Subject: One camera rover for our remote-driving research

Hello,

We are a university robotics group that studies how people drive a vehicle they cannot see. We need a four-wheeled rover that carries a stereo camera pair and is driven by radio. We need one a year.

It will run on lab floors, grass and gravel, in dry but dusty weather. We want 80 W of drive power, at least 1.3 m/s, a 15 degree slope, and 1.2 hours of mixed use from 12.8 V packs, which we already charge. It should turn round in a 3 m lane, clear the ground by 60 mm when standing, and keep all wheels down with one on a 35 mm stone. A bystander must be able to stop it by hand, within half a metre on the level, without shutting down the computer.

It carries equipment we own:
- two IEEE 1394 cameras, 54 mm square and 36 deep, with two M3 threads underneath;
- two zoom cameras, 80 x 54 x 58 mm, with two M4 threads in the base, one looking ahead and one astern;
- a computer board, 140 x 170 mm, with a plug-in card 54 mm high.

The stereo pair must sit at least 350 mm apart and stay aligned. The operator must be able to tilt its view 20 degrees up and down. We also want somewhere on top to fix a small extra of up to 50 g.

Wheels must fit the 17 mm hexagon of 1:8 model trucks, so that we can change tyres. One person lifts the rover into a car: 15 kg at most, and 700 long, 550 wide and 650 mm high however its moving parts stand.

This is a mid-priced research tool. Students will repair it, so spares must not depend on special tooling. We understand that your workshop and regular suppliers cover casting, moulding, welding, machining, sheet metal, several kinds of 3D printing, gears, electronics and finishing.

Regards

# The design

## What the ground asks of it

I size for the 15 kg limit, 147 N, and expect about 13 kg.

- **Slope:** 147 N x sin 15° = 38 N at the tyres.
- **Hard bump:** the rear carries about three fifths of the weight, so a rear wheel stands on 44 N. I take twice that, 88 N, with 70 N sideways. The wheel's middle is 48 mm outside the wishbones' outer pins, which stand 75 and 108 mm above the ground. The upper wishbone then sees (88 x 48 + 70 x 75) / 33 = 290 N.
- **Stereo:** both cameras belong on one stiff bar, so that tilting cannot move one against the other.

## Choices that shape the rover

| Question | Chosen | Also weighed | Why it loses |
|---|---|---|---|
| Turning | Steered front wheels | Skid steering | Scrub at 15 kg and friction 0.8 is 0.8 x 147 x 0.215 = 25 N m. Over a 326 mm track that takes 78 N on each side; the drive gives 43 N in all |
| Drive | One 80 W motor, centre shaft, two differentials | Four 20 W wheel motors | A wheel with little grip strands its quarter of the power, and there are four drivers to keep alive |
| Rough ground | Double wishbones | Axles fixed to the chassis | A stone lifts another wheel, and an open differential then spins it |
| Tilting the view | Whole mast hinged at the deck | Tilting bar on a fixed mast | It puts a 0.4 kg gearmotor about 280 mm up the mast |
| Small-run plastic parts | Sintered nylon | Injection moulding | A mould for each shape cannot pay at one rover a year |

The wheelbase is 430 mm, with 178 mm tyres. Two battery packs hang low between the axles. An aluminium deck at 218 mm carries the computer under a hood, and the mast ahead of it.

## From 80 watts to four tyres

The gearmotor gives 1.2 N m at 570 rpm. A 30:36 spur pair and 3:1 bevels make 3.6:1, so the wheels turn at 158 rpm: 1.48 m/s on an 89 mm radius. After losses I count on 3.8 N m, or 3.8 / 0.089 = 43 N.

The 3 N m motor peak sizes the train. It puts 3 x 36/30 = 3.6 N m on the centre shaft, whose Oldham couplings take 4 N m. If only one axle grips, its differential sees 10.8 N m and each half shaft 5.4 N m. The half shaft's 5 mm neck then carries 16 x 5,400 / (π x 5³) = 220 MPa, which calls for alloy steel; its notches and the 3 mm pin hole in its 5.9 mm spigot still have to be worked out. The rear differential is the front one turned round; its ring gear changes sides, so both axles drive the same way.

## Wheels that follow the ground and steer

Each wheel moves 24 mm up and 16 mm down from ride height. The wishbones are 85.5 mm between pins. Springs of 2 mm wire in front and 2.2 mm behind suit the uneven weight.

Seen from the front, the tie rods are as long as the wishbones and parallel to them, so a bump does not steer. Turning the wheels at a standstill takes about 0.8 x 29 N x 52 mm = 1.2 N m each, 2.4 N m together. The 52 mm combines the kingpin's 38 mm offset with the tyre's width. The servo's 3.2 N m peak becomes 3.2 x 26/22 x 27/30 = 3.4 N m at the knuckles. It can give that only briefly, so steering at a standstill must be short.

## A mast that moves without shaking the pair

The cameras sit 394 mm apart on a 450 mm crossbar. Each is aimed by hand within 5° either way and then clamped. The mast swings from 30 to 85°, which points them from 25° up to 30° down.

Mast and cameras weigh about 1.5 kg. At 44° their weight acts some 145 mm behind the hinge, giving 2.1 N m. The crank turns about twice as fast as the mast there, so it needs 1.1 N m. Its worm gearmotor is held to 1.7 N m and locks itself when off. Limit switches come first; a pin in a slot is the hard stop.

## Materials and processes for one rover

| Pieces | Material | Process, and what it asks of the shape |
|---|---|---|
| Chassis plate, hood, panels, brackets | Aluminium 5052-H32 | Laser, most folded; holes narrower than the sheet are drilled |
| Deck | Aluminium 6061-T6, 3 mm | Laser, flat |
| Mast bars, deck posts, lug, cleats | Aluminium 6063-T6 | Sawn from stock sections |
| Bulkheads, wishbones, carriers, steering mount and levers | PA12 | Sintered; pivots reamed, threads in brass inserts |
| Differential cases, hubs, sleeves | Aluminium 6061-T6 | Turned |
| Motor mount, tilt crank | Aluminium 6061-T6 | Milled |
| Half shafts, stub axles, joint parts, spur gears | Steel 42CrMo4 | Turned, some then milled or hobbed; wearing faces hardened |
| Hinge pins, centre shaft | Stainless 303 | Turned; shaft ground |
| Rims | ABS | Printed solid, chromed |
| Windows | Acrylic, 2 mm | Laser |

Bevel gears, bearings, dampers, tyres, motors and servo are bought.

## Power, stop button and leads

One 5 Ah pack feeds the drives and the other the computer. The stop button drops the motor onto a braking resistor, lets a spring close the brake behind the motor, and leaves the computer running. The resistor alone would let the rover creep down a 15° slope at an estimated 0.35 m/s. At 15 kg the slope asks 38 x 0.089 / (3.6 x 14) = 0.067 N m at the motor's own shaft; the brake holds 0.1 N m. When it closes at speed, the tyres' grip caps the load on the gearbox at about 0.8 x 147 x 0.089 / 3.6 = 2.9 N m. That is too near the 3 N m peak to rest on a guessed friction of 0.8: the grip has to be measured, and a braking resistor of more ohms fitted if it is higher. Five clamps hold leads off gears and links. The stereo leads hang in loops from mast to hood, and the hood's own supply leads end in one plug.

## Building it and getting back in

1. Build both axles and screw them to the chassis plate.
2. Drop motor, centre shaft and steering in as one group between the couplings.
3. Square the mast on the bench, then fit it and the tilt drive to the deck.
4. Lower the deck; add panels, computer, hood, windows and wheels.
5. Fit the packs from below, then calibrate the stereo pair.

A pack comes down with its tray on two screws. It needs nearly all the height under the rover, so I put the rover on a stand. With the windows off, the hood's plug can be reached.

## Check against the brief

| Target | Verdict |
|---|---|
| 80 W, 12.8 V | Met by the motor's rating; about 72 W leaves its gearbox |
| 1.3 m/s | Met, 1.48 m/s |
| 15° slope | Missed on grass and gravel at the motor's rating. At 15 kg the slope takes 38 N of the 43 N; the 5 N left is 3.5% of the load on the tyres, and such ground drags more. It needs a stronger motor, unless the maker allows enough time above the rating; then to be tested |
| 1.2 h | To be tested. The computer side draws 3.5 A: 5 / 3.5 = 1.4 h. The drive must average under 4.2 A, of which the brake takes 0.3 A to stay open; its motor is rated at 7 A |
| 3 m lane | Met, about 2.4 m by geometry |
| 60 mm clearance | Not shown under load: 66 mm under the heads of the lower steering pivots, on unsquashed tyres. Their squash has to be measured, and firmer foam fitted if it exceeds 5.8 mm |
| 35 mm stone | Met by geometry: about 9 mm at each corner when shared |
| Stop in 0.5 m, computer left on | Distance to be tested, estimated at 0.2 m; computer stays on |
| Dry, dusty weather | Open until the universal joints are covered; then to be tested |
| Our equipment, 17 mm hexagon | Met in the sizes given: a foam pad fills the 3.9 mm above the card, and the hubs are 17 mm across flats. The places of the equipment's screw holes aren't given; they have to be measured before its mounts are made |
| 350 mm between cameras, staying aligned | Spacing met, 394 mm; alignment on rough ground to be tested |
| View 20° up and down | Met, about 24° and 27° where the switches trip |
| Place for an extra | Met, a tab with two holes on the hood |
| 15 kg | Estimated at 13 kg with the leads; to be weighed |
| 700 x 550 x 650 mm | Met: about 630 long and 470 wide at full lock, 576 high with the mast up |
| Mid-priced | Not costed; parts and hours have to be priced |
| Spares without special tooling | Met for the parts we make, which need no mould or die; the supplier must say whether the bevel gears are stock items |

One hazard I don't accept, and it must go before release:

- At 30° the mast legs stop 2.5 mm above the hood, unguarded: a finger trap. The need to keep hands out as the mast comes down is missed. A fixed plate can't do it, because the legs sweep 55° through the space that it would have to close. A guard that folds or travels with the mast has to be worked out, clear of the stereo leads and of the hood's way off; the model doesn't have one.

Trade-offs I accept:

- The differentials are open, so one spinning wheel robs its axle.
- The viewpoint shifts about 270 mm fore and aft as the mast tilts.
- The vented hood is not for rain.

Two more points stay open before release:

- The universal joints run open to dust. They need boots, which aren't in the model yet.
- The motor driver's current limit still has to be proved on the bench; the 3 N m peak rests on it.

design.py (build123d, millimetres) builds the pieces and their assembly, and ends with product, the parts list, where each made piece names the folder of its shop programs. Its other words: bodies: what moves as one, the first standing still; joins: how the copies of a body hold; joints: a tree, each at 0 in the pose drawn; stops: copies that meet at the end of a range; loops: pins that close a linkage; couples: gears, screws, belts and cables; rolls: how it runs on the floor; springs: their two ends; cables: drawn only; order: each copy with the way it comes from, and how far; show: about six seconds of the product at work; along: threaded on before the wire is fixed; bends: pressed aside as the other moves; yearly: how many are made in a year; spec: the ratings, loads, sizes and flows of such a product; drives: what moves each axis. Part 1 of 4:

FILE: design.py
"""Big Foot: a four-wheel-drive rover with a tilting stereo camera mast. x runs toward the tail, the left side is -y."""

import math

from build123d import *


# Running gear
FRONT_X, REAR_X = -217, 213
TYRE_R, TYRE_W, TYRE_Y = 89, 100, 163
LUGS, LUG_H = 18, 5
RIM_D, RIM_LIP, RIM_HOLE, RIM_HOLE_R = 96, 105, 18, 24
WHEEL_HEX = 17  # the wheel drive of 1:8 trucks
CHASSIS_Z, CHASSIS_T = 77, 3
DIFF_Z, BULKHEAD_TOP = 98, 120
PIN_Y, LOWER_Z, UPPER_Z = 30, 84, 117
PIN_D, PIN_BORE, PIVOT_BORE, BRACE_BORE, EYE_R = 4, 4.05, 5.03, 4.2, 4.5
CLEAR_3, INSERT_L = 3.2, 6
KINGPIN_Y, ARM_Y = 125, 85
ARM_DROP = DIFF_Z - TYRE_R
ARM = math.hypot(ARM_Y, ARM_DROP)  # wishbones, half shafts and tie rods swing as one parallelogram
ARM_SLOPE = math.degrees(math.atan2(ARM_DROP, ARM_Y))
DROOP, BUMP = -11, 16  # degrees of a wishbone: 40 at the wheel
EYE_IN, EYE_OUT, FORK_IN, FORK_OUT, SIDE_PLAY = 24, 31, 7, 13, 0.3
LOWER_NOSE, LOWER_BRACE_T, UPPER_BRACE_T = 41, 4, 5
LOWER_T, LOWER_BELLY = 8, 7  # the lower wishbone is deepest under its shock
CARRIER_PIN_Y = PIN_Y + ARM_Y - KINGPIN_Y
KNUCKLE_H, PIVOT_L, SHOULDER_OVER = 15, 5, 0.2  # a shoulder screw's shoulder is a little longer than its size
EAR_Z, EAR_T = KNUCKLE_H + SIDE_PLAY, PIVOT_L + SHOULDER_OVER - 2 * SIDE_PLAY
HUB_BEARINGS = (9, 21)  # from the kingpin
BEARING_SEAT, SLEEVE_D, HUB_D = 15.99, 19, 24  # bearings 688 sit in aluminium
TIGHT = 0.02  # of a hardened pin in its reamed hole
HUB_END, HUB_SEAT, HUB_PIN, RIM_WEB = 26, 58, 32, 4
SHOCK_X, SHOCK_ARM, SHOCK_Y, SHOCK_Z, SHOCK_EYE_W = 14, 36, 44, 166, 6
SHOCK_FORK = (SHOCK_X - SHOCK_EYE_W / 2 - SIDE_PLAY, SHOCK_X + SHOCK_EYE_W / 2 + SIDE_PLAY)
SPRING_TOP, SPRING_SEAT, SPRING_BORE, SPRING_COILS = 21, 16, 14, 6.5
SPRING_FREE, FRONT_WIRE, REAR_WIRE = 60, 2, 2.2  # the rear axle carries three fifths of the sprung weight
BUMP_RUBBER_D, BUMP_RUBBER_L = 11, 12
TOWER_T, TOWER_R, TOWER_FOOT, TOWER_POST = 5, 7.5, 12.5, 10
CLIP_T, CLIP_GROOVE, CLIP_END = 0.6, 3.2, 1.5  # DIN 6799 3.2

# Transmission
MOTOR_TEETH, SPUR_TEETH, SPUR_MODULE, SPUR_W, SPUR_HUB, SPUR_HUB_W, BACKLASH = 30, 36, 1, 8, 18, 8, 0.1
RING_TEETH, PINION_TEETH, SIDE_TEETH, PLANET_TEETH, DIFF_MODULE = 36, 12, 20, 10, 0.75
DIFF_D, DIFF_ROOM, DIFF_WALL, DIFF_FLANGE, DIFF_SCREW_R = 24, 19.5, 8.1, 36, 15
RING_BACK, CUP_END, COVER_END, DIFF_BEARING, DIFF_END = 11, 13, 15.5, 18.5, 23.5
DIFF_SHOULDER, DIFF_JOURNAL, DIFF_FLOOR, SEAL_D, SEAL_DEPTH, DIFF_SHIM = 14.5, 12, 12, 8.5, 2, 0.2
OUTPUT_D, OUTPUT_PIN, OUTPUT_START = 6, 7, 3.5
SPIDER_D, SPIDER_T, PLUG_Z, PLUG_L = 9.4, 4.2, -6.8, 3
JOINT_Y = KINGPIN_Y - ARM_Y
BELL_D, BELL_BORE, BELL_MOUTH, BELL_FLOOR, BELL_BACK = 15, 11, 3, 5.8, 7.5
BALL_D, NECK_D, NECK_R, NECK, SHAFT_D, FORK_SLOT, FORK_ROOT = 10.8, 5, 1.6, 12, 7, 3, 4.5
BARREL_D, BARREL_L, CROSS_PIN, BOOT_STRETCH = 6, 9, 2.5, 0.35
SLIDE_D, SLIDE_TUBE, SLIDE_START, SLIDE_MOUTH, SLIDE_DEPTH, SLIDE_PIN, SLIDE_PIN_AT, PLUNGE = 6, 11, 19.5, 38, 16.5, 3, 29.5, 2  # from the outer joint
AXLE_D, AXLE_SHOULDER, AXLE_THREAD, AXLE_END = 8, 10.5, 54, 73
PINION_BEARINGS, PINION_END, PINION_SPACER, SEAT_W = (23, 35), 50, 2.5, 5.1
COUPLING_D, COUPLING_HUB, COUPLING_DISC, COUPLING_TENON = 25, 8.5, 11, (6, 4.5)
COUPLING_X = PINION_BEARINGS[1] + 5 + PINION_SPACER
SHAFT_START = COUPLING_X + COUPLING_HUB + COUPLING_DISC + 0.5
BULKHEAD_W, BULKHEAD_NOSE, BULKHEAD_SCREWS, BULKHEAD_SCREW_Y = 50, 42, (-26, 35), 12.5
CENTRE_SHAFT = REAR_X - FRONT_X - 2 * SHAFT_START
MOUNT_X, MOUNT_T, MOUNT_SCREWS, MOTOR_RISE, MOTOR_PCD, MOTOR_PILOT = 90, 10, (-12, 44), 20, 35, 25
MOTOR_Y = SPUR_MODULE * (MOTOR_TEETH + SPUR_TEETH) / 2 * math.cos(math.radians(MOTOR_RISE))
MOTOR_Z = DIFF_Z + MOTOR_Y * math.tan(math.radians(MOTOR_RISE))
GEAR_X = MOUNT_X + MOUNT_T + 2
GEAR_SCREW = SPUR_W + SPUR_HUB_W / 2
FLAT_DEPTH, FLAT_L = 0.5, 8
SHAFT_FLATS = (COUPLING_HUB / 2 - 0.5, GEAR_X + GEAR_SCREW - FRONT_X - SHAFT_START, CENTRE_SHAFT - COUPLING_HUB / 2 + 0.5)

# Steering, from the front axle
INNER_LOCK, OUTER_LOCK, SERVO_SWING = 28.5, 25.2, (-29, 29)
STEER_STOP, STOP_LUG, CARRIER_HALF = 30.5, 6, 10  # just past full lock a lug on the inner wheel's knuckle meets the side of its carrier
STEER_ARM, STEER_OUT, STEER_BOSS, LINK_BALL, LINK_SHANK, ROD_THREAD = 27, 2, 6, 4, 9, 10
CRANK_X, CRANK_ARM, CRANK_SIDE, CRANK_T, CRANK_BOSS, CRANK_HUB = 68, 30, 26, 6, 8, 18
CRANK_PIVOT_L = 30
SERVO_X, SERVO_Z, HORN, HORN_Z = 128, 112, 22, 126
PILLOW_X, PILLOW_T, PILLOW_SEAT = 74, 8, 15.94  # the centre shaft's front bearing, 688
SERVO_HOLES = [(x, y) for x in (-14.65, 34.85) for y in (-5, 5)]  # standard servo, 49.5 x 10
STEERING_SCREWS = [(78, -28), (78, 28), (163, -30)]

# Body
DECK_Z, DECK_T, SHEET = 218, 3, 1.5
NOSE_T, TAIL_T, FRAME_T = 2.5, 3, 2.5  # each as thick as the threads that are tapped in it
CLINCH = {2.5: (4.2, 6.3, 1.5), 3: (4.2, 6.3, 1.5), 4: (5.4, 7.9, 2), 5: (6.4, 8.7, 2)}  # self-clinching nuts: hole, body and height
DECK_EDGE = [(-259, 53, 3), (0, 90), (236, 103, 3)]
POST, POST_OUT, POST_NUTS = 40, 3, (140, 166)
POST_LIP, POST_GROOVE = 4.5, 12.2  # the groove of slot 8 profiles
POST_CORNER, POST_PORT = 15, 3.3  # a screw port in each corner
POST_SCREW = (-POST_OUT - POST_CORNER, -POST_CORNER)  # it holds the post down under the shocks, on the side that the ring gear leaves free
NOSE_X, NOSE_Y, NOSE_Z, RETURN_Y = -248, 57.5, 151, 35
NOSE_SCREWS = [(y, z) for y in (-43.5, 43.5) for z in (160, 206)]
SONAR_Z, SONAR_PITCH, SONAR_D, SONAR_CAN = 182, 22, 16, 12
CREASE, TAIL, SKIRT_Z, TAIL_SCREW = (-3, 119), (252, 104), 79, (245, 184)
REAR_ARCH = [(135, SKIRT_Z, 3), (139, 124, 50), (174, 160, 60), (243, 167, 3)]  # clear of the tyre from droop to bump
SKIRT_SCREW, SKIRT_STUDS = (-179, 35), [(30, 84), (180, 88)]
STUD_NECK, STUD_HEAD, STUD_GAP, STUD_L = 7, 12, 1.9, 6  # a skirt slides sideways onto its studs
HOOD = [(2, DECK_Z), (2, 257), (55, 288), (198, 288), (231, 234), (231, DECK_Z)]
HOOD_Y, HOOD_NOSE_R, HOOD_Z, FRAME_W, WINDOW_T = 103, 12, HOOD[2][1], 11, 2
FRAME_TOP = 9  # the window frame's top bar is as narrow as the brake can fold it
HOOD_SCREWS = [(0, 9), (1, 18), (1, 48), (2, 75), (3, 32)]  # face, and way along it
HOOD_SCREW_Y, WINDOW_SCREWS = 95, [(0, 13), (1, 52), (2, 134), (3, 56)]
CLEAT, CLEAT_T, CLEAT_L, CLEAT_HOLE, CLEAT_Y = 15, 3, 20, 9, (70, 50)
TAB_X, TAB_Y, TAB_W, TAB_H, TAB_SCREWS = 197, -80, 46, 15, [(-9, -5), (-9, 15)]
ZOOM_L, ZOOM_W, ZOOM_H, ZOOM_FOOT, ZOOM_X, ZOOM_SCREWS = 80, 54, 58, 6, (-259, 168), [(69, -12), (69, 12)]
SWITCH_AT, SWITCH_Z, SWITCH_PITCH, SWITCH_FOOT = [(-93, -52, DECK_Z), (100, -68, HOOD_Z)], 9, 9.5, 17
SWITCH_LEVERS, SWITCH_SET = (21, 30), 0.75  # a switch is set up or down in its slots, to trip before the mast meets its stop
AERIAL_AT, SENDER_AT, SENDER_SCREWS = (-141, -13), (180, 64), (-12, 12)
WHIP_AT = (29, 16, 58)  # on an elbow behind the sender, outside the crossbar's swing
COIL_AT, COIL_R, COIL_Z, COIL_TIES = (-123, 5), 27, 232.5, (-80, 100)
DECK_GROMMETS, HOOD_GROMMET, GROMMET_HOLE = [(-45, 22), (36, -45)], (72, 8), 20
COMPUTER_AT, COMPUTER, COMPUTER_STANDOFF, PCI_AT = (152, -8), (140, 170), 12, (10, -78)
COMPUTER_Z = DECK_Z - DECK_T + COMPUTER_STANDOFF
CARD_H, CARD_PAD, CARD_SOCKETS, VIDEO_OUT = 54, (150, -84), (22, 42), (-81, 40, 8)
FAN, FAN_T, FAN_PITCH, FAN_BORE, FAN_HUB, FAN_AT = 40, 10, 32, 37.4, 21, 30
FAN_HOLES = [(x * FAN_PITCH / 2, y * FAN_PITCH / 2) for x in (-1, 1) for y in (-1, 1)]
INLETS, INLET_Y, INLET_W, HOOD_SOCKET = range(100, 185, 12), (14, 64), 6, (30, -20)  # in the deck
COMPUTER_HOLES = [(x, y) for x in (-64, 64) for y in (-80, 80)]
BOARD_AT, BOARD, BOARD_Z, BOARD_T = (118, -36), (140, 86), 208, 1.6
BOARD_HOLES = [(x, y) for x in (-66, 66) for y in (-39, 39)]
BOARD_PLUGS = {"drive battery": (-19, -36), "motor": (60, -20), "stop": (-50, -38), "computer battery": (-53, 37), "computer": (-36, 37), "hood": (-14, 37), "front camera": (6, 37), "RS-485": (18.5, 37),
               "upper limit": (27.5, 37), "sonar": (38.5, 37), "servo": (52, 37), "mast motor": (64, 28), "mast encoder": (65, 14), "encoder": (65, 0)}
BOARD_USB = (-70, -3.6)
MODEM_AT, MODEM_SCREWS = (49, 62), (-24, 24)
DECK_CLAMPS, PLATE_CLAMP = [(-22, -42), (49, 62), (211, -62), (207, 58)], (40, -44)  # they keep the leads off gears, shafts, wishbones and links
CLAMP_BASE, CLAMP_BORE, CLAMP_W, CLAMP_H = 19, 10, 5, 8
BATTERY, BATTERY_X, BATTERY_Y, TRAY_SCREW, STRAPS, STRAP_W = (140, 45, 50), 42, 80.5, 80, (-40, 40), 16  # each pack comes out downward with its tray, on two screws
PACK_SOCKET, PACK_FUSE = (60, -10), (60, 10)
SHELF_W, SHELF_L, SHELF_X, SHELF_HOLES = 96, 36, 260, [(26, 16.2), (-26, 12.2)]  # stop button and main switch, on top of the tail

# Mast, measured from its hinge: x along the legs, z out of their front
HINGE_X, HINGE_R, HINGE_W, DECK_LEAF, MAST_LEAF, HINGE_SCREWS, HINGE_FEET = -60, 3, 36, 20, 35, (17, 29), [(12, -9), (12, 9)]
HINGE_Z = DECK_Z + HINGE_R
LEAN, MAST_DOWN, MAST_UP = 44, 30, 85
PROFILE_W, PROFILE_T, PROFILE_WALL, PROFILE_SLOT, PROFILE_WEB = 40, 16, 2, 8, 6
LEG_START, LEG_L, LEG_Y, CROSSPIECE_X, CROSSBAR_L = -2, 264, 58, 39, 450
CROSSBAR_X = LEG_START + LEG_L + PROFILE_W / 2
CROSSPIECE_L = 2 * LEG_Y - PROFILE_W
MAST_MID, MAST_FRONT = HINGE_R + PROFILE_T / 2, HINGE_R + PROFILE_T
GUSSET, GUSSET_WALL, GUSSET_SCREW = 36, 3, 22
GUSSET_TABS, GUSSET_TAB_L, GUSSET_TAB_H = (6, 29), 5, 1.5  # they key each foot in its slot, so that it can't turn on its screw
STRIKER_Y, STRIKER_SCREW, STRIKER_LIP, STRIKER_H = -47.3, 25, 12.3, 10
BUTTON_X, BUTTON_H = 200, 18  # it meets the free end of the lever, beyond the switch's case
CAMERA, CAMERA_FRONT, CAMERA_BACK, CAMERA_Y, CAMERA_SCREWS, CAMERA_AIM = 54, 7, 29, 197, (10, 22.5), 5
BRACKET_T, BRACKET_LEG, BRACKET_SEAT, BRACKET_BEND, BRACKET_SCREWS = 3, 22, 30, 35, (-15, 15)
TILT_AT, TILT_FACE, TILT_CRANK, TILT_CRANK_T, TILT_LINK, TILT_LINK_T = (15, 185), 14, 22, 8, 80, 4
TILT_HOLES = [(x, z) for x in (-13, 35) for z in (-15, 15)]
STOP_PIN, STOP_PIN_L, STOP_R = 4, 14, 12  # the crank's pin runs in a slot of the bracket, whose ends stop the mast
TILT_T, TILT_FEET, LINK_Y = 3, [(-6, 10), (35, 10)], -1
LUG_ANGLE, LUG_T, LUG_L, LUG_EYE, LUG_SCREWS = (40, 20), 5, 16, 11, (15, 31)

X, Y, Z = Vector(1, 0, 0), Vector(0, 1, 0), Vector(0, 0, 1)
CUT = Mode.SUBTRACT


# Features

def outline(corners):
    """A face within corners (x, y), or (x, y, radius) where they are rounded."""
    points, runs = [Vector(c[0], c[1]) for c in corners], []
    for k, (point, corner) in enumerate(zip(points, corners)):
        if len(corner) < 3:
            runs.append([point])
            continue
        back, on = (points[k - 1] - point).normalized(), (points[(k + 1) % len(points)] - point).normalized()
        half = math.radians(back.get_angle(on)) / 2
        leg, crown = corner[2] / math.tan(half), corner[2] / math.sin(half) - corner[2]
        runs.append([point + back * leg, point + (back + on).normalized() * crown, point + on * leg])
    edges = []
    for run, following in zip(runs, runs[1:] + runs[:1]):
        if len(run) == 3:
            edges.append(Edge.make_three_point_arc(*run))
        if (following[0] - run[-1]).length > 1e-5:
            edges.append(Edge.make_line(run[-1], following[0]))
    return Face(Wire(edges))


def both_sides(half):
    """The corners of a shape that is symmetric about its first axis."""
    return [*half, *[(c[0], -c[1], *c[2:]) for c in reversed(half)]]


def oblong(x0, x1, y0, y1, *r):
    return [(x0, y0, *r), (x1, y0, *r), (x1, y1, *r), (x0, y1, *r)]


def slab(plane, corners, t, mode=Mode.ADD):
    extrude(plane * outline(corners), amount=t, dir=plane.z_dir, mode=mode)


def turned(profile, axis=Z, mode=Mode.ADD):
    """Revolves corners (radius, way along the axis)."""
    radial = Y if axis == X else X
    revolve(Plane((0, 0, 0), radial, radial.cross(axis)) * outline(profile), Axis((0, 0, 0), axis), mode=mode)


def boss(at, way, d, length, mode=Mode.ADD):
    add(Solid.make_cylinder(d / 2, length, Plane(at, z_dir=way)), mode=mode)


def hole(at, way, d, depth):
    boss(at, way, d, depth, CUT)


def hole_through(at, way, d, length=100):
    hole(Vector(at) - way * length / 2, way, d, length)


def sheet_holes(plane, points, d, t):
    for point in points:
        hole(plane.from_local_coords(point), plane.z_dir, d, t)


def insert_seats(seats, depth):
    """For heat-set inserts (thread, mouth, way in), with room for the screw's tip behind."""
    for d, at, way in seats:
        hole(at, way, d + 1, INSERT_L)
        hole(at, way, d + 0.2, depth)


def countersink(at, way, d):
    """For an ISO 10642 head."""
    add(Solid.make_cone(1.12 * d, d / 2, 0.62 * d, Plane(at, z_dir=way)), mode=CUT)


def lead_in(at, way, d):
    add(Solid.make_cone(d / 2 + 0.4, d / 2, 0.4, Plane(at, z_dir=way)), mode=CUT)


def beyond_bend(plane, a, b, angle, t, r):
    """The plane on which a sheet goes on after its bend along a to b; a positive angle folds it up."""
    start, end = plane.from_local_coords(a), plane.from_local_coords(b)
    along = (end - start).normalized()
    centre, turn = start + plane.z_dir * (t + r if angle > 0 else -r), Axis((0, 0, 0), along)
    return Plane(centre + (start - centre).rotate(turn, angle), along, plane.z_dir.rotate(turn, angle))


def bend(plane, a, b, angle, t, r=None):
    """Adds the bend along a to b to a sheet that lies to the right of it, and gives the plane beyond."""
    r, start, end, up = r or t, plane.from_local_coords(a), plane.from_local_coords(b), plane.z_dir
    edge = Face(Wire.make_polygon([start, end, end + up * t, start + up * t]))
    revolve(edge, Axis(start + up * (t + r if angle > 0 else -r), (end - start) * angle), abs(angle))
    return beyond_bend(plane, a, b, angle, t, r)


def setback(angle, t, r=None):
    return ((r or t) + t) * math.tan(math.radians(abs(angle)) / 2)


def flank(teeth, module, shift, backlash, steps):
    """Radius and half angle of a 20 degree involute tooth, from root to tip."""
    pitch, pressure = module * teeth / 2, math.radians(20)
    base, root, tip = pitch * math.cos(pressure), pitch - module * (1.25 - shift), pitch + module * (1 + shift)
    half = (module * (math.pi / 2 + 2 * shift * math.tan(pressure)) - backlash) / (2 * pitch) + math.tan(pressure) - pressure
    start = max(base, root)
    radii = [root] * (root < base) + [start + (tip - start) * k / steps for k in range(steps + 1)]
    return [(r, half - math.tan(a := math.acos(min(base / r, 1))) + a) for r in radii]


def bevel_teeth(teeth, mate, module, shift, width):
    """Adds straight bevel teeth about z with their apex at the origin; gives the root's inner and outer corner."""
    cone, slant = math.atan2(teeth, mate), module * math.hypot(teeth, mate) / 2
    pitch, inner = module * teeth / 2 / math.cos(cone), 1 - width / slant
    side = flank(teeth / math.cos(cone), module, shift, 0.16 * module, 3)
    side.insert(0, (side[0][0] - 0.3 * module, side[0][1]))
    on_cone = lambda r, a: Vector(r * math.cos(a) * math.cos(cone), r * math.sin(a), slant * math.cos(cone) - (r * math.cos(a) - pitch) * math.sin(cone))
    heel = [on_cone(r, a) for r, a in side] + [on_cone(r, -a) for r, a in reversed(side)]
    tooth = Solid.make_loft([Wire.make_polygon(heel), Wire.make_polygon([p * inner for p in heel])], ruled=True)
    root = on_cone(side[1][0], 0)
    with PolarLocations(0, teeth):
        add(tooth)
    return (root.X * (inner - 0.02), root.Z * (inner - 0.02)), (root.X * 1.02, root.Z * 1.02)


def at_point(place, x=0, y=0, z=0):
    return (place * Pos(x, y, z)).position


def pointing(at, way, x=None):
    return Plane(origin=at, x_dir=x, z_dir=way).location


def direction(place, way):
    return at_point(place, *way) - place.position


# Standard parts

def make_cap_screw(d, length):
    with BuildPart() as screw:
        head = {2: 3.8, 3: 5.5, 4: 7}[d]
        turned([(0, -length), (0.4 * d, -length), (d / 2, 0.1 * d - length), (d / 2, 0), (head / 2, 0), (head / 2, d, 0.1 * d), (0, d)])
        with BuildSketch(Plane.XY.offset(d)):
            RegularPolygon(0.39 * d, 6, major_radius=False)
        extrude(amount=-0.5 * d, mode=CUT)
    return screw.part


def make_button_screw(d, length):
    with BuildPart() as screw:
        head, high = {3: 5.7, 4: 7.6, 5: 9.5, 8: 14}[d], 0.55 * d
        turned([(0, -length), (0.4 * d, -length), (d / 2, 0.1 * d - length), (d / 2, 0), (head / 2, 0), (head / 2, 0.72 * high, 0.5 * high), (0.4 * d, high), (0, high)])
        with BuildSketch(Plane.XY.offset(high)):
            RegularPolygon(0.31 * d, 6, major_radius=False)
        extrude(amount=-0.35 * d, mode=CUT)
    return screw.part


def make_countersunk_screw(d, length):
    with BuildPart() as screw:
        turned([(0, -length), (0.4 * d, -length), (d / 2, 0.1 * d - length), (d / 2, -0.62 * d), (1.12 * d, 0), (0, 0)])
        with BuildSketch():
            RegularPolygon(0.31 * d, 6, major_radius=False)
        extrude(amount=-0.4 * d, mode=CUT)
    return screw.part


def make_pan_screw(d, length):
    with BuildPart() as screw:
        turned([(0, -length), (0.4 * d, -length), (d / 2, 0.1 * d - length), (d / 2, 0), (d, 0), (d, 0.8 * d, 0.45 * d), (0, 0.8 * d)])
        with Locations(Pos(0, 0, 0.8 * d), Pos(0, 0, 0.8 * d) * Rot(0, 0, 90)):
            Box(d, 0.22 * d, 0.9 * d, mode=CUT)
    return screw.part


def make_tapping_screw(d, length):
    with BuildPart() as screw:
        turned([(0, -length), (0.1 * d, -length), (d / 2, 0.8 * d - length), (d / 2, 0), (0.95 * d, 0), (0.95 * d, 0.83 * d, 0.4 * d), (0, 0.83 * d)])
        with Locations(Pos(0, 0, 0.83 * d), Pos(0, 0, 0.83 * d) * Rot(0, 0, 90)):
            Box(d, 0.22 * d, 0.9 * d, mode=CUT)
    return screw.part


def make_set_screw(d, length):
    with BuildPart() as screw:
        turned([(0, -length), (0.3 * d, -length), (d / 2, 0.2 * d - length), (d / 2, 0), (0, 0)])
        with BuildSketch():
            RegularPolygon(d / 4, 6, major_radius=False)
        extrude(amount=-0.4 * d, mode=CUT)
    return screw.part


def make_shoulder_screw(length):
    with BuildPart() as screw:
        end = -length - SHOULDER_OVER
        turned([(0, end - 6), (1.6, end - 6), (2, end - 5.6), (2, end), (2.48, end), (2.48, 0), (4, 0), (4, 3, 0.4), (0, 3)])
        with BuildSketch(Plane.XY.offset(3)):
            RegularPolygon(1.25, 6, major_radius=False)
        extrude(amount=-2, mode=CUT)
    return screw.part


def make_nut(d, flats, high, collar=0):
    with BuildPart() as nut:
        with BuildSketch():
            RegularPolygon(flats / 2, 6, major_radius=False)
        extrude(amount=high)
        if collar:
            boss((0, 0, high), Z, 0.94 * flats, collar)
        hole_through((0, 0, 0), Z, d)
    return nut.part


def make_ring(bore, outside, length):
    with BuildPart() as ring:
        boss((0, 0, 0), Z, outside, length)
        hole_through((0, 0, 0), Z, bore, 200)
    return ring.part


def make_dowel(d, length):
    with BuildPart() as pin:
        Cylinder(d / 2, length, align=(Align.CENTER, Align.CENTER, Align.MIN))
        chamfer(pin.edges().filter_by(GeomType.CIRCLE), 0.1 * d)
    return pin.part


def make_e_clip():
    with BuildPart() as clip:
        with BuildSketch():
            Circle(3.5)
            Circle(CLIP_GROOVE / 2, mode=CUT)
            Polygon((0, -1.35), (1, -1.35), (3.6, -1.9), (3.6, 1.9), (1, 1.35), (0, 1.35), align=None, mode=CUT)
        extrude(amount=CLIP_T)
    return clip.part


def make_slot_nut():
    with BuildPart() as nut:
        slab(Plane.XY.offset(-4), oblong(-5.5, 5.5, -5.5, 5.5, 1), 4)
        hole_through((0, 0, 0), Z, 4)
    return nut.part


def make_post_nut():
    with BuildPart() as nut:
        slab(Plane.YZ.offset(-8), [(y, z) for z, y in both_sides([(1.2, 3.9), (0, 3.9), (0, 6.75), (-4, 6.75), (-6.4, 4.35)])], 22)
        with Locations((11.5, 0, POST_LIP - POST_GROOVE + 1.75)):
            Sphere(1.75)  # the sprung ball, which presses on the groove's floor
        hole_through((0, 0, 0), Z, 4)
    return nut.part


def make_clinch_nut(d):
    with BuildPart() as nut:
        shank, body, high = CLINCH[d]
        turned([(d / 2, -0.9), (shank / 2, -0.9), (shank / 2, 0), (body / 2, 0), (body / 2, high), (d / 2, high)])
    return nut.part


def make_insert(d):
    with BuildPart() as insert:
        boss((0, 0, 0), -Z, d + 1, INSERT_L)
        hole_through((0, 0, 0), Z, d)
    return insert.part


def make_o_ring():
    with BuildPart() as ring:
        Torus(3.75, 0.75)
    return ring.part


def make_grommet(t):
    with BuildPart() as grommet:
        r = GROMMET_HOLE / 2
        turned([(r - 2.5, -t - 2, 0.4), (r + 2.5, -t - 2, 0.8), (r + 2.5, -t, 0.8), (r, -t), (r, 0), (r + 2.5, 0, 0.8), (r + 2.5, 2, 0.8), (r - 2.5, 2, 0.4)])
    return grommet.part


# Wheels

TYRE_SIDE = [(RIM_D / 2 + 0.05, TYRE_W / 2), (68, TYRE_W / 2, 24), (TYRE_R - LUG_H - 4, 44, 8)]
TYRE_INSIDE = [(RIM_D / 2 + 0.05, 43), (54, 43), (57, 47), (67.5, 47, 14), (77.5, 42, 6)]


def make_tyre():
    with BuildPart() as tyre:
        crown = TYRE_R - LUG_H + 0.8
        skin = both_sides([*TYRE_SIDE, (crown - 1, 22, 120), (crown, 1)])
        lining = both_sides([*TYRE_INSIDE, (crown - 3.5, 21, 120), (crown - 2.5, 1)])
        turned([*[c for c in skin if abs(c[1]) > 1], *[c for c in reversed(lining) if abs(c[1]) > 1]], Y)
        rows = [(-5, 88.4, 1.5, 1.2), (-1, 89, 2, 3.1), (12, 88.8, 8, 3.4), (28, 87.4, 15, 3.2), (41.5, 84.4, 19.2, 3.1), (45.5, 78.5, 20.2, 3.2)]  # y, top radius, sweep, half width
        for side in (1, -1):
            sections = []
            for y, top, sweep, half in rows:
                foot = min(top - LUG_H - 1.2, crown - 1.6)
                corners = [(foot, sweep - half - 0.9), (top, sweep - half), (top, sweep + half), (foot, sweep + half + 0.9)]
                sections.append(Wire.make_polygon([(r * math.sin(math.radians(a)), side * y, r * math.cos(math.radians(a))) for r, a in corners]))
            lug = Solid.make_loft(sections, ruled=True)
            with Locations(*[Rot(0, (k + side / 4) * 360 / LUGS, 0) for k in range(LUGS)]):
                add(lug)
    return tyre.part


def make_tyre_foam():
    with BuildPart() as foam:
        turned(both_sides([(RIM_D / 2, 43), (76.5, 43, 6), (TYRE_R - LUG_H - 2.7, 21, 120)]), Y)
    return foam.part


def make_rim():
    with BuildPart() as rim:
        r, w, seat = RIM_D / 2, TYRE_W / 2, KINGPIN_Y + HUB_SEAT - TYRE_Y
        turned([(AXLE_D / 2 + 0.15, seat - 8), (13.5, seat - 8), (13.5, seat - 1), (39, seat - 1), (r - 2.5, 6, 10), (r - 2.5, 5 - w), (r - 1.4, -w), (r - 0.4, -w), (r, 1 - w), (r, 9), (44.5, 19),
                (44.5, 33), (r, 41), (r, w), (RIM_LIP / 2, w), (RIM_LIP / 2, w + 5.5, 2.2), (r + 1, w + 5.5, 1.2), (r, w + 2.5), (r - 2, w + 2, 1.5), (r - 2.5, 42, 8),
                (42, 34, 8), (42, seat + 1.5, 2), (12.5, seat + 6.5, 3), (11.5, seat + 18, 1), (9.5, seat + 18, 0.6), (9.5, seat + RIM_WEB), (AXLE_D / 2 + 0.15, seat + RIM_WEB)])
        with BuildSketch(Plane.XY.offset(seat)):
            RegularPolygon(WHEEL_HEX / 2 + 0.15, 6, major_radius=False)
        extrude(amount=-8, mode=CUT)
        with BuildSketch(Plane.XY.offset(seat - 3)):
            with PolarLocations(RIM_HOLE_R, 3, start_angle=27):
                Circle(RIM_HOLE / 2)
        extrude(amount=12, mode=CUT)
    return rim.part


HUB_PROFILE = [(AXLE_SHOULDER / 2, 0), (AXLE_SHOULDER / 2, 1), (7.5, 1), (8, 1.5), (8, HUB_SEAT - HUB_END - 9)]


def make_wheel_hub():
    with BuildPart() as hub:
        length = HUB_SEAT - HUB_END
        with BuildSketch(Plane.XY.offset(length)):
            RegularPolygon(WHEEL_HEX / 2, 6, major_radius=False)
        extrude(amount=-9)
        turned([(0, 0), *HUB_PROFILE, (0, length - 9)])
        turned([(WHEEL_HEX / 2, length), (10, length), (10, length - 1.5)], mode=CUT)
        hole_through((0, 0, 0), Z, AXLE_D + 0.05)
        hole_through((0, 0, HUB_PIN - HUB_END), X, CROSS_PIN - TIGHT)
    return hub.part


def bell(centre, way):
    """Corners of a universal joint's bell, from its back to its floor."""
    return [(r, centre + way * z) for r, z in [(BELL_D / 2 - 1, BELL_BACK), (BELL_D / 2, BELL_BACK - 1), (BELL_D / 2, -BELL_MOUTH), (BELL_BORE / 2 + 0.3, -BELL_MOUTH),
                                               (BELL_BORE / 2, 0.3 - BELL_MOUTH), (BELL_BORE / 2, BELL_FLOOR), (0, BELL_FLOOR)]]


def make_stub_axle():
    with BuildPart() as axle:
        turned([(0, AXLE_END), (AXLE_D / 2 - 0.8, AXLE_END), (AXLE_D / 2, AXLE_END - 0.8), (AXLE_D / 2, HUB_BEARINGS[0]), (AXLE_SHOULDER / 2, HUB_BEARINGS[0]), (AXLE_SHOULDER / 2, BELL_BACK), *bell(0, 1)])
        hole_through((0, 0, 0), X, CROSS_PIN - TIGHT)
        hole_through((0, 0, HUB_PIN), X, CROSS_PIN + 0.1)
    return axle.part


def make_bearing_spacer():
    return make_ring(AXLE_D + 0.1, AXLE_SHOULDER, HUB_BEARINGS[1] - HUB_BEARINGS[0] - 5)


SLEEVE_L = HUB_END - HUB_BEARINGS[0]


def make_bearing_sleeve():
    with BuildPart() as sleeve:
        r, seat = SLEEVE_D / 2, BEARING_SEAT / 2
        turned([(seat + 0.3, 0), (r, 0), (r, SLEEVE_L), (seat + 0.3, SLEEVE_L), (seat, SLEEVE_L - 0.3), (seat, SLEEVE_L - 5), (7, SLEEVE_L - 5), (7, 5), (seat, 5), (seat, 0.3)])
    return sleeve.part


SLIDE_SHOULDER, SLIDE_END = ARM - SLIDE_MOUTH - PLUNGE, ARM - SLIDE_MOUTH + SLIDE_DEPTH - PLUNGE
SPIGOT_D, SLIDE_SLOT = SLIDE_D - 0.1, SLIDE_PIN + 0.05
SPIGOT = [(SHAFT_D / 2, SLIDE_SHOULDER), (SPIGOT_D / 2, SLIDE_SHOULDER), (SPIGOT_D / 2, SLIDE_END - 0.5), (SPIGOT_D / 2 - 0.5, SLIDE_END), (0, SLIDE_END)]
TUBE = [(SHAFT_D / 2, SLIDE_START - 2.5), (SLIDE_TUBE / 2, SLIDE_START), (SLIDE_TUBE / 2, SLIDE_MOUTH), (0, SLIDE_MOUTH)]


def ball_section(beyond):
    """Half the section of a universal joint's ball and neck, with the corners that lie beyond."""
    with BuildSketch(mode=Mode.PRIVATE) as section:
        add(outline([(0, 0), (NECK_D / 2, 0), (NECK_D / 2, NECK - 3), (SHAFT_D / 2, NECK), *beyond]))
        Circle(BALL_D / 2)
        split(bisect_by=Plane.YZ)
        fillet(section.vertices().filter_by_position(Axis.X, NECK_D / 2 - 0.01, NECK_D / 2 + 0.01).sort_by(Axis.Y)[0], NECK_R)
    return section.sketch


def forked_ball(beyond):
    revolve(Plane.XZ * ball_section(beyond), Axis.Z)
    slab(Plane.XZ.offset(-10), [(-FORK_SLOT / 2, -10), (FORK_SLOT / 2, -10), (FORK_SLOT / 2, FORK_ROOT, FORK_SLOT / 2), (-FORK_SLOT / 2, FORK_ROOT, FORK_SLOT / 2)], 20, CUT)
    hole_through((0, 0, 0), X, BARREL_D + 0.05)


def make_half_shaft():
    with BuildPart() as shaft:
        forked_ball(SPIGOT)
        hole_through((0, 0, ARM - SLIDE_PIN_AT), Y, SLIDE_PIN - TIGHT)
    return shaft.part


def make_shaft_sleeve():
    with BuildPart() as sleeve:  # the half shaft's outer part, in which the inner one plunges
        forked_ball(TUBE)
        r, half, floor = SLIDE_D / 2, SLIDE_SLOT / 2, SLIDE_MOUTH - SLIDE_DEPTH
        turned([(0, floor - 2.75), (r - 0.1, floor - 1), (r - 0.1, floor), (r, floor), (r, SLIDE_MOUTH - 0.4), (r + 0.4, SLIDE_MOUTH), (0, SLIDE_MOUTH)], mode=CUT)
        slab(Plane.XZ.offset(-10), oblong(-half, half, SLIDE_PIN_AT - PLUNGE - half, SLIDE_PIN_AT + PLUNGE + half, half), 20, CUT)
    return sleeve.part


def make_joint_barrel():
    with BuildPart() as barrel:
        Cylinder(BARREL_D / 2, BARREL_L)
        chamfer(barrel.edges().filter_by(GeomType.CIRCLE), 0.4)
        hole_through((0, 0, 0), X, CROSS_PIN + 0.1)
    return barrel.part


BOOT_L, BOOT_COLLAR = 26, 4


def make_shaft_boot():
    with BuildPart() as boot:  # one collar grips the half shaft and one its sleeve, and the grease stays between them
        small, large, end = (SHAFT_D - BOOT_STRETCH) / 2, (SLIDE_TUBE - BOOT_STRETCH) / 2, BOOT_L - BOOT_COLLAR
        folds = [(r, BOOT_COLLAR + 2 * k) for k, r in enumerate([4.6, 7.8, 6.8, 8.4, 6.8, 8.4, 6.8, 8.4])] + [(6.8, end - 2), (6.8, BOOT_L)]
        turned([(small, 0), (4.6, 0), *folds, (large, BOOT_L), (large, end), *[(r - 1, z) for r, z in reversed(folds[1:-1])], (small, BOOT_COLLAR)])
    return boot.part


# Suspension

def wishbone(half, t, belly=0):
    """The two legs, their web and the four eyes; the origin lies on the inner pin."""
    low = -t / 2 - belly
    slab(Plane((0, 0, low), Y, Z), both_sides(half), t + belly)
    if belly:
        slab(Plane.YZ.offset(-EYE_OUT), [(0, -t / 2), (6, -t / 2), (SHOCK_ARM - 8, low, 20), (SHOCK_ARM + 12, low, 20), (ARM - 10, -t / 2), (ARM, -t / 2), (ARM, low - 1), (0, low - 1)], 2 * EYE_OUT, CUT)
    for side in (1, -1):
        boss((side * EYE_IN, 0, 0), X * side, 2 * EYE_R, EYE_OUT - EYE_IN)
        boss((side * FORK_IN, ARM, 0), X * side, 2 * EYE_R, FORK_OUT - FORK_IN)
    hole_through((0, 0, 0), X, PIN_BORE)
    hole_through((0, ARM, 0), X, PIN_BORE)


def make_lower_wishbone():
    with BuildPart() as arm:
        inner, outer = SHOCK_FORK
        wishbone([(SHOCK_ARM - 5, inner, 2), (SHOCK_ARM + 7, inner), (SHOCK_ARM + 7, outer), (SHOCK_ARM - 9, outer, 10), (7, EYE_IN, 10), (0, EYE_IN), (0, EYE_OUT), (8, EYE_OUT, 10), (SHOCK_ARM - 7, EYE_IN, 10),
                  (SHOCK_ARM + 12, EYE_IN, 10), (ARM - 12, FORK_OUT, 10), (ARM, FORK_OUT), (ARM, FORK_IN), (ARM - 11, FORK_IN, 2)], LOWER_T, LOWER_BELLY)
        slab(Plane((0, 0, LOWER_T / 2), Y, Z), both_sides([(SHOCK_ARM + 13, 15, 2), (ARM - 18, 6, 2)]), -LOWER_T - LOWER_BELLY, CUT)
        hole_through((0, SHOCK_ARM, 0), X, CLEAR_3)
    return arm.part


def make_upper_wishbone():
    with BuildPart() as arm:
        wishbone([(ARM - 19, 6, 6), (38, EYE_IN, 12), (0, EYE_IN), (0, EYE_OUT), (9, EYE_OUT - 1.5), (40, EYE_OUT - 1.5, 16), (ARM - 12, FORK_OUT, 10), (ARM, FORK_OUT), (ARM, FORK_IN), (ARM - 11, FORK_IN, 2)], 7)
    return arm.part


def carrier_web():
    """The ring round the half shaft, with its two lugs; the origin is the outer universal joint."""
    low, high, lug = LOWER_Z - DIFF_Z, UPPER_Z - DIFF_Z, FORK_IN - SIDE_PLAY
    slab(Plane((0, CARRIER_PIN_Y - 5, 0), Z, Y), both_sides([(low, lug), (low + 6, lug), (low + 8, CARRIER_HALF, 2), (high - 9, CARRIER_HALF, 2), (high - 6.5, lug), (high, lug)]), 6)
    for z in (low, high):
        boss((-lug, CARRIER_PIN_Y, z), X, 2 * EYE_R + 1.5, 2 * lug)
    slab(Plane.XZ, oblong(-6.25, 6.25, -7, 9, 6.25), 20, CUT)
    return low, high, lug


def hub_barrel():
    boss((0, HUB_BEARINGS[0], 0), Y, HUB_D, SLEEVE_L)
    hole((0, -8, 0), Y, 16.6, HUB_BEARINGS[0] + 8)
    hole((0, HUB_BEARINGS[0], 0), Y, SLEEVE_D + 0.3, SLEEVE_L)


def make_steering_carrier():
    with BuildPart() as carrier:
        low, high, lug = carrier_web()
        for z in (EAR_Z, -EAR_Z - EAR_T):
            slab(Plane((0, 0, z), Y, Z), both_sides([(CARRIER_PIN_Y - 1, lug), (5.5, lug, 5)]), EAR_T)
        hole_through((0, 0, 0), Z, PIVOT_BORE)
        for z in (low, high):
            hole_through((0, CARRIER_PIN_Y, z), X, PIN_BORE)
    return carrier.part


KNUCKLE_SEATS = [(d, (x, y, side * z), Z * -side) for d, x, y, z in ((4, 0, 0, KNUCKLE_H), (3, STEER_ARM, STEER_OUT, STEER_BOSS)) for side in (1, -1)]


def make_knuckle():
    with BuildPart() as knuckle:
        slab(Plane.YZ.offset(-4.5), both_sides([(0, KNUCKLE_H), (8, KNUCKLE_H, 4), (HUB_END - 6, 9)]), 9)
        boss((0, 0, -KNUCKLE_H), Z, 9, 2 * KNUCKLE_H)
        stop = [tuple(Vector(CARRIER_HALF, CARRIER_PIN_Y - 5 + y).rotate(Axis.Z, STEER_STOP))[:2] for y in (0, STOP_LUG)]
        slab(Plane.XY.offset(-5), [(6, 22), (17, 21, 8), (STEER_ARM + 3, STEER_OUT + 2), (STEER_ARM - 2, STEER_OUT - 3), *stop, (13, 9, 3), (6, 9)], 10)
        boss((STEER_ARM, STEER_OUT, -STEER_BOSS), Z, 8, 2 * STEER_BOSS)
        hub_barrel()
        insert_seats(KNUCKLE_SEATS, 10)
    return knuckle.part


def make_rear_carrier():
    with BuildPart() as carrier:
        low, high, lug = carrier_web()
        slab(Plane.YZ.offset(-lug), [(CARRIER_PIN_Y + 0.5, low - 2), (6, low - 2, 4), (HUB_END - 6, -8), (HUB_END - 6, 8), (6, high - 2, 4), (CARRIER_PIN_Y + 0.5, high - 2)], 2 * lug)
        hole((0, CARRIER_PIN_Y - 6, 0), Y, 16.6, 10)
        hub_barrel()
        for z in (low, high):
            hole_through((0, CARRIER_PIN_Y, z), X, PIN_BORE)
    return carrier.part


LOWER_GRIP = LOWER_NOSE + LOWER_BRACE_T + EYE_OUT + SIDE_PLAY
UPPER_GRIP = UPPER_BRACE_T + 2 * (EYE_OUT + SIDE_PLAY)
OUTER_GRIP = 2 * FORK_OUT + 0.2


def clip_groove(z, way):
    """Corners of a pin's end with its groove, which starts at z."""
    r, end = PIN_D / 2, CLIP_T + 0.05 + CLIP_END
    return [(radius, z + way * h) for radius, h in [(r, 0), (CLIP_GROOVE / 2, 0), (CLIP_GROOVE / 2, CLIP_T + 0.05), (r, CLIP_T + 0.05), (r, end - 0.4), (r - 0.4, end), (0, end)]]


def make_hinge_pin(grip):
    with BuildPart() as pin:
        turned([*reversed(clip_groove(0, -1)), *clip_groove(grip, 1)])
    return pin.part


def shock_eye(swing=0):
    """The lower eye, and its way to the upper one, in a corner's y and z."""
    slope = math.radians(swing - ARM_SLOPE)
    eye = Vector(0, PIN_Y + SHOCK_ARM * math.cos(slope), LOWER_Z + SHOCK_ARM * math.sin(slope))
    return eye, Vector(0, SHOCK_Y, SHOCK_Z) - eye


SHOCK_L = shock_eye()[1].length
SHOCK_IN, SHOCK_OUT = SHOCK_L - shock_eye(BUMP)[1].length, shock_eye(DROOP)[1].length - SHOCK_L
SPRING_L = SHOCK_L - SPRING_TOP - SPRING_SEAT
SHOCK_POST_L = POST / 2 - POST_OUT + SHOCK_X - SHOCK_EYE_W / 2 - 0.1


def make_damper_body():
    with BuildPart() as body:
        turned([(0, -3), (2.9, -3), (2.9, -4.6), (7.5, -6.5, 1), (7.5, -13), (6.5, -13), (6.5, 3 - SPRING_TOP), (9.3, 3 - SPRING_TOP, 0.6), (9.3, -SPRING_TOP), (6.5, -SPRING_TOP), (6.5, -52, 1.5), (0, -52)])
        boss((-SHOCK_EYE_W / 2, 0, 0), X, 2 * EYE_R, SHOCK_EYE_W)
        hole_through((0, 0, 0), X, PIN_D + 0.05)
        hole((0, 0, -36 - SHOCK_OUT), Z, 10, 3 + SHOCK_IN + SHOCK_OUT)
        hole((0, 0, -52), Z, 3.05, 16)
    return body.part


def make_damper_rod():
    with BuildPart() as rod:
        turned([(0, -33), (4.95, -33), (4.95, -36), (1.5, -36), (1.5, 9 - SHOCK_L), (0, 9 - SHOCK_L)])
    return rod.part


FOOT_TOP = SPRING_SEAT + 3
FOOT_SEATS = [(3, (0, 0, FOOT_TOP), -Z)]


def make_shock_foot():
    with BuildPart() as foot:
        turned([(0, 2), (SHOCK_EYE_W / 2 - 0.1, 2), (SHOCK_EYE_W / 2 - 0.1, 8), (9.3, SPRING_SEAT - 1.5), (9.3, SPRING_SEAT), (6.8, SPRING_SEAT), (6.8, FOOT_TOP - 0.5), (6.3, FOOT_TOP), (0, FOOT_TOP)])
        boss((-SHOCK_EYE_W / 2, 0, 0), X, 2 * EYE_R, SHOCK_EYE_W)
        hole_through((0, 0, 0), X, CLEAR_3)
        insert_seats(FOOT_SEATS, 11)
    return foot.part


def make_shock_spring(wire):
    return make_ring(SPRING_BORE, SPRING_BORE + 2 * wire, SPRING_L)


def make_bump_rubber():
    with BuildPart() as rubber:
        r = BUMP_RUBBER_D / 2
        turned([(1.45, 0), (r, 0), (r, BUMP_RUBBER_L / 2), (r - 2, BUMP_RUBBER_L, 1), (1.45, BUMP_RUBBER_L)])
    return rubber.part


def make_shock_post():
    with BuildPart() as post:
        turned([(0, 0), (TOWER_POST / 2, 0), (TOWER_POST / 2, SHOCK_POST_L - 5), (4, SHOCK_POST_L - 4), (4, SHOCK_POST_L), (PIN_D / 2, SHOCK_POST_L), *clip_groove(SHOCK_POST_L + SHOCK_EYE_W + 0.2, 1)])
        hole((0, 0, 0), Z, 4, 10)
    return post.part


TOWER_HOLES = [*[(z, 0) for z in POST_NUTS], (SHOCK_Z, SHOCK_Y), (SHOCK_Z, -SHOCK_Y)]

def make_shock_tower():
    with BuildPart() as tower:
        t, upright = TOWER_T, Plane((POST / 2 - POST_OUT, 0, 0), Z, X)
        foot = BULKHEAD_TOP + t + TOWER_R
        slab(upright, both_sides([(foot, 18), (SHOCK_Z - 18, 18, 10), (SHOCK_Z - 7, SHOCK_Y + 7, 6), (SHOCK_Z + 8, SHOCK_Y + 7, 6)]), t)
        sheet_holes(upright, TOWER_HOLES, 4.5, t)
        flange = bend(upright, (foot, -18), (foot, 18), 90, t, TOWER_R)
        slab(flange, [(0, 0), (36, 0), (36, TOWER_FOOT, 4), (0, TOWER_FOOT, 4)], t)
        for side in (1, -1):
            hole((BULKHEAD_SCREWS[1], side * BULKHEAD_SCREW_Y, BULKHEAD_TOP), Z, 4.5, t)
    return tower.part


def bulkhead_half(z0, z1, nose, pin_z):
    """One half of the differential's housing, with the lugs of two wishbones; the origin is the differential's centre."""
    half = BULKHEAD_W / 2
    slab(Plane.XY.offset(z0), both_sides([(-nose, half), (EYE_IN + 1, half, 1), (EYE_IN + 6, 18, 3), (BULKHEAD_NOSE, 18, 3)]), z1 - z0)
    lugs = [(side * (EYE_IN - SIDE_PLAY - 3.5) - 3.5, 7) for side in (1, -1)] + [(-nose, nose - EYE_OUT - SIDE_PLAY)] * (nose > EYE_OUT + 1)
    for x, length in lugs:
        for side in (1, -1):
            slab(Plane.YZ.offset(x), [(side * (half - 2), pin_z - 6), (side * (PIN_Y + 5), pin_z - 5, 4), (side * (PIN_Y + 5), pin_z + 5, 4), (side * (half - 2), pin_z + 5)], length)
    seat = DIFF_END - SEAT_W
    turned([(0, -half), (9, -half), (9, -DIFF_END), (10.5, -DIFF_END), (10.5, -seat), (9, -seat), (9, -14), (13, -14), (13, 2), (19.2, 2), (19.2, seat),
            (10.5, seat), (10.5, DIFF_END), (9, DIFF_END), (9, half), (0, half)], Y, CUT)  # bearings 6801, in milled seats
    seats = [(r, x + 5 - back) for x in PINION_BEARINGS for r, back in ((7, SEAT_W), (8, SEAT_W), (8, 0), (7, 0))]
    turned([(0, 8), (8.4, 8), (8.4, PINION_BEARINGS[0] - 1.5), (7, PINION_BEARINGS[0] - 1.5), *seats, (7, BULKHEAD_NOSE), (0, BULKHEAD_NOSE)], X, CUT)  # bearings 688, in milled seats
    for side in (1, -1):
        hole_through((0, side * PIN_Y, pin_z), X, PIN_BORE)
        hole_through((BULKHEAD_SCREWS[1], side * BULKHEAD_SCREW_Y, 0), Z, 4.3)
    hole_through(POST_SCREW, Z, 4.3)


BULKHEAD_PEGS = [(-26, 20), (-26, -20)]
BULKHEAD_SEATS = [(4, (BULKHEAD_SCREWS[0], BULKHEAD_SCREW_Y, 0), Z)]


def make_lower_bulkhead():
    with BuildPart() as bulkhead:
        bulkhead_half(CHASSIS_Z - DIFF_Z, 0, LOWER_NOSE, LOWER_Z - DIFF_Z)
        hole_through((BULKHEAD_SCREWS[0], BULKHEAD_SCREW_Y, 0), Z, 4.3)
        for peg in BULKHEAD_PEGS:
            hole(peg, -Z, 4.2, 4)
    return bulkhead.part


def make_upper_bulkhead():
    with BuildPart() as bulkhead:
        bulkhead_half(0, BULKHEAD_TOP - DIFF_Z, EYE_OUT + SIDE_PLAY, UPPER_Z - DIFF_Z)
        insert_seats(BULKHEAD_SEATS, 13)
        for peg in BULKHEAD_PEGS:
            add(Solid.make_cone(2, 1.6, 3, Plane(peg, z_dir=-Z)))
    return bulkhead.part


def make_lower_brace():
    with BuildPart() as brace:
        slab(Plane.YZ, oblong(-PIN_Y - 6, PIN_Y + 6, -6, 21, 4), -LOWER_BRACE_T)
        slab(Plane.YZ.offset(-LOWER_BRACE_T), [(-16, -2, 3), (16, -2, 3), (23, 6, 3), (23, 16, 2), (-23, 16, 2), (-23, 6, 3)], 2, CUT)
        for side in (1, -1):
            hole_through((0, side * PIN_Y, 0), X, BRACE_BORE)
            hole((-LOWER_BRACE_T, side * PIN_Y, 15), X, 4, 2)
    return brace.part


def make_upper_brace():
    with BuildPart() as brace:
        slab(Plane.YZ, oblong(-PIN_Y - 5, PIN_Y + 5, -15, 5, 4), -UPPER_BRACE_T)
        slab(Plane.YZ.offset(-UPPER_BRACE_T), oblong(-14, 14, -9, -1, 4), 3, CUT)
        for side in (1, -1):
            hole_through((0, side * PIN_Y, 0), X, BRACE_BORE)
            hole((-UPPER_BRACE_T, side * 21, -6), X, 5, 3)
    return brace.part


# Transmission

def ring_screws(z):
    return [X.rotate(Axis.Z, 45 + 90 * k) * DIFF_SCREW_R + Z * z for k in range(4)]


def make_ring_gear():
    with BuildPart() as gear:
        toe, heel = bevel_teeth(RING_TEETH, PINION_TEETH, 1, -0.3, 5)
        turned([(DIFF_D / 2 + 0.02, toe[1]), toe, heel, (heel[0], RING_BACK), (DIFF_D / 2 + 0.02, RING_BACK)])
        with Locations(ring_screws(RING_BACK)):
            Hole(1, 4.2)
    return gear.part


def make_bevel_pinion():
    with BuildPart() as gear:
        toe, heel = bevel_teeth(PINION_TEETH, RING_TEETH, 1, 0.3, 5)
        turned([(0, toe[1]), toe, heel, (AXLE_SHOULDER / 2, heel[1] + 0.5), (AXLE_SHOULDER / 2, PINION_BEARINGS[0]), (4, PINION_BEARINGS[0]), (4, PINION_END - 0.5), (3.5, PINION_END), (0, PINION_END)])
        with Locations((4, 0, PINION_END)):
            Box(2 * FLAT_DEPTH, 8, 2 * FLAT_L, mode=CUT)
    return gear.part


def make_side_gear():
    with BuildPart() as gear:
        toe, heel = bevel_teeth(SIDE_TEETH, PLANET_TEETH, DIFF_MODULE, -0.35, 2.6)
        turned([(OUTPUT_D / 2, toe[1]), toe, heel, (heel[0], 5.5), (6.5, 5.5), (6.5, DIFF_WALL - 0.1), (OUTPUT_D / 2, DIFF_WALL - 0.1)])
        with Locations((0, 0, OUTPUT_PIN + 0.5)):
            Box(10.4, 2.05, 3, mode=CUT)
    return gear.part


def make_planet_gear():
    with BuildPart() as gear:
        toe, heel = bevel_teeth(PLANET_TEETH, SIDE_TEETH, DIFF_MODULE, 0.35, 2.6)
        turned([(1.525, toe[1]), toe, heel, (2.6, 9.3), (1.525, 9.3)])
    return gear.part


def make_spider():
    with BuildPart() as spider:
        Cylinder(SPIDER_D / 2, SPIDER_T)
        for way in (X, Y):
            hole_through((0, 0, 0), way, 3.02)
    return spider.part


def journal(way):
    """Corners of a differential's bearing journal, from its shoulder round to the seal's seat."""
    r, bore = DIFF_JOURNAL / 2, OUTPUT_D / 2 + 0.025
    return [(radius, way * z) for radius, z in [(DIFF_SHOULDER / 2, DIFF_BEARING - DIFF_SHIM), (r, DIFF_BEARING - DIFF_SHIM), (r, DIFF_END - 0.4), (r - 0.4, DIFF_END), (bore, DIFF_END),
                                                (bore, DIFF_WALL + SEAL_DEPTH), (SEAL_D / 2, DIFF_WALL + SEAL_DEPTH), (SEAL_D / 2, DIFF_WALL)]]


def make_diff_case():
    with BuildPart() as case:
        turned([(DIFF_ROOM / 2, -DIFF_WALL), (DIFF_ROOM / 2, CUP_END - 0.4), (DIFF_ROOM / 2 + 0.4, CUP_END), (DIFF_FLANGE / 2, CUP_END), (DIFF_FLANGE / 2, RING_BACK), (DIFF_D / 2, RING_BACK),
                (DIFF_D / 2, 0.5 - DIFF_FLOOR), (DIFF_D / 2 - 0.5, -DIFF_FLOOR), (DIFF_SHOULDER / 2, -DIFF_FLOOR), *journal(-1)])
        with Locations(ring_screws(CUP_END)):
            Hole(1.1, CUP_END - RING_BACK)
        for way in (X, Y):
            hole_through((0, 0, 0), way, 3 - TIGHT)
        hole((DIFF_D / 2, 0, PLUG_Z), -X, 3, PLUG_L + 0.25)  # for the output's pin and the grease, and plugged afterwards
    return case.part


def make_diff_cover():
    with BuildPart() as cover:
        spigot = DIFF_ROOM / 2 - 0.02
        turned([(spigot - 0.4, DIFF_WALL), (spigot, DIFF_WALL + 0.4), (spigot, CUP_END), (DIFF_FLANGE / 2, CUP_END), (DIFF_FLANGE / 2, COVER_END), (DIFF_SHOULDER / 2, COVER_END), *journal(1)])
        with Locations(ring_screws(COVER_END)):
            Hole(1.1, COVER_END - CUP_END)
    return cover.part


def make_drive_cup():
    with BuildPart() as cup:
        r = OUTPUT_D / 2
        turned([(0, OUTPUT_START), (r - 0.5, OUTPUT_START), (r, OUTPUT_START + 0.5), (r, DIFF_END + 0.1), (5, DIFF_END + 0.1), (5, JOINT_Y - BELL_BACK), *bell(JOINT_Y, -1)])
        hole_through((0, 0, JOINT_Y), X, CROSS_PIN - TIGHT)
        hole_through((0, 0, OUTPUT_PIN), X, 2 - TIGHT)
    return cup.part


def make_pinion_spacer():
    return make_ring(AXLE_D + 0.1, AXLE_SHOULDER, PINION_SPACER)


def make_coupling():
    with BuildPart() as hub:  # one hub of an Oldham coupling
        r, (wide, high) = COUPLING_D / 2, COUPLING_TENON
        turned([(4.4, 0), (r - 0.5, 0), (r, 0.5), (r, COUPLING_HUB + high), (4.01, COUPLING_HUB + high), (4.01, 0.4)])
        for side in (1, -1):
            slab(Plane.XY.offset(COUPLING_HUB), oblong(-r, r, side * wide / 2, side * r), high, CUT)
        hole((0, 0, COUPLING_HUB / 2), X, 4, r)
    return hub.part


def make_coupling_disc():
    with BuildPart() as disc:
        wide, high = COUPLING_TENON
        Cylinder(COUPLING_D / 2, COUPLING_DISC)
        with Locations(Pos(0, 0, -COUPLING_DISC / 2), Pos(0, 0, COUPLING_DISC / 2) * Rot(0, 0, 90)):
            Box(COUPLING_D, wide, 2 * high + 0.4, mode=CUT)
    return disc.part


def make_centre_shaft():
    with BuildPart() as shaft:
        boss((0, 0, 0), Z, 8, CENTRE_SHAFT)
        chamfer(shaft.edges().filter_by(GeomType.CIRCLE), 0.5)
        with Locations(*[(4, 0, z) for z in SHAFT_FLATS]):
            Box(2 * FLAT_DEPTH, 8, FLAT_L + 2, mode=CUT)
    return shaft.part


def make_spur_gear(teeth):
    with BuildPart() as gear:
        side = flank(teeth, SPUR_MODULE, 0, BACKLASH, 3)
        with BuildSketch():
            with BuildLine():
                spot = lambda r, a: (r * math.cos(a), r * math.sin(a))
                for k in range(teeth):
                    mid, following = (2 * math.pi * (k + j) / teeth for j in (0, 1))
                    rise, fall = [spot(r, mid - a) for r, a in side], [spot(r, mid + a) for r, a in reversed(side)]
                    Polyline(*rise, *fall, spot(side[0][0], following - side[0][1]))
            make_face()
        extrude(amount=SPUR_W)
        boss((0, 0, SPUR_W), Z, SPUR_HUB, SPUR_HUB_W)
        chamfer(gear.edges().filter_by(GeomType.CIRCLE).sort_by(Axis.Z)[-1], 0.5)
        fillet(gear.edges().filter_by(GeomType.CIRCLE).sort_by(Axis.Z)[0], 1)
        hole_through((0, 0, 0), Z, 8.02)
        lead_in((0, 0, 0), Z, 8.02)
        hole((0, 0, GEAR_SCREW), X, 4, SPUR_HUB)
    return gear.part


MOTOR_CENTRE = (MOTOR_Y, MOTOR_Z - CHASSIS_Z)
MOTOR_HOLES = [(MOTOR_CENTRE[0] + x * MOTOR_PCD / 8 ** 0.5, MOTOR_CENTRE[1] + y * MOTOR_PCD / 8 ** 0.5) for x in (-1, 1) for y in (-1, 1)]
MOUNT_OUTLINE = [(-18, 0), (54, 0), (54, 52, 10), (12, 52, 10), (-18, 28, 10)]
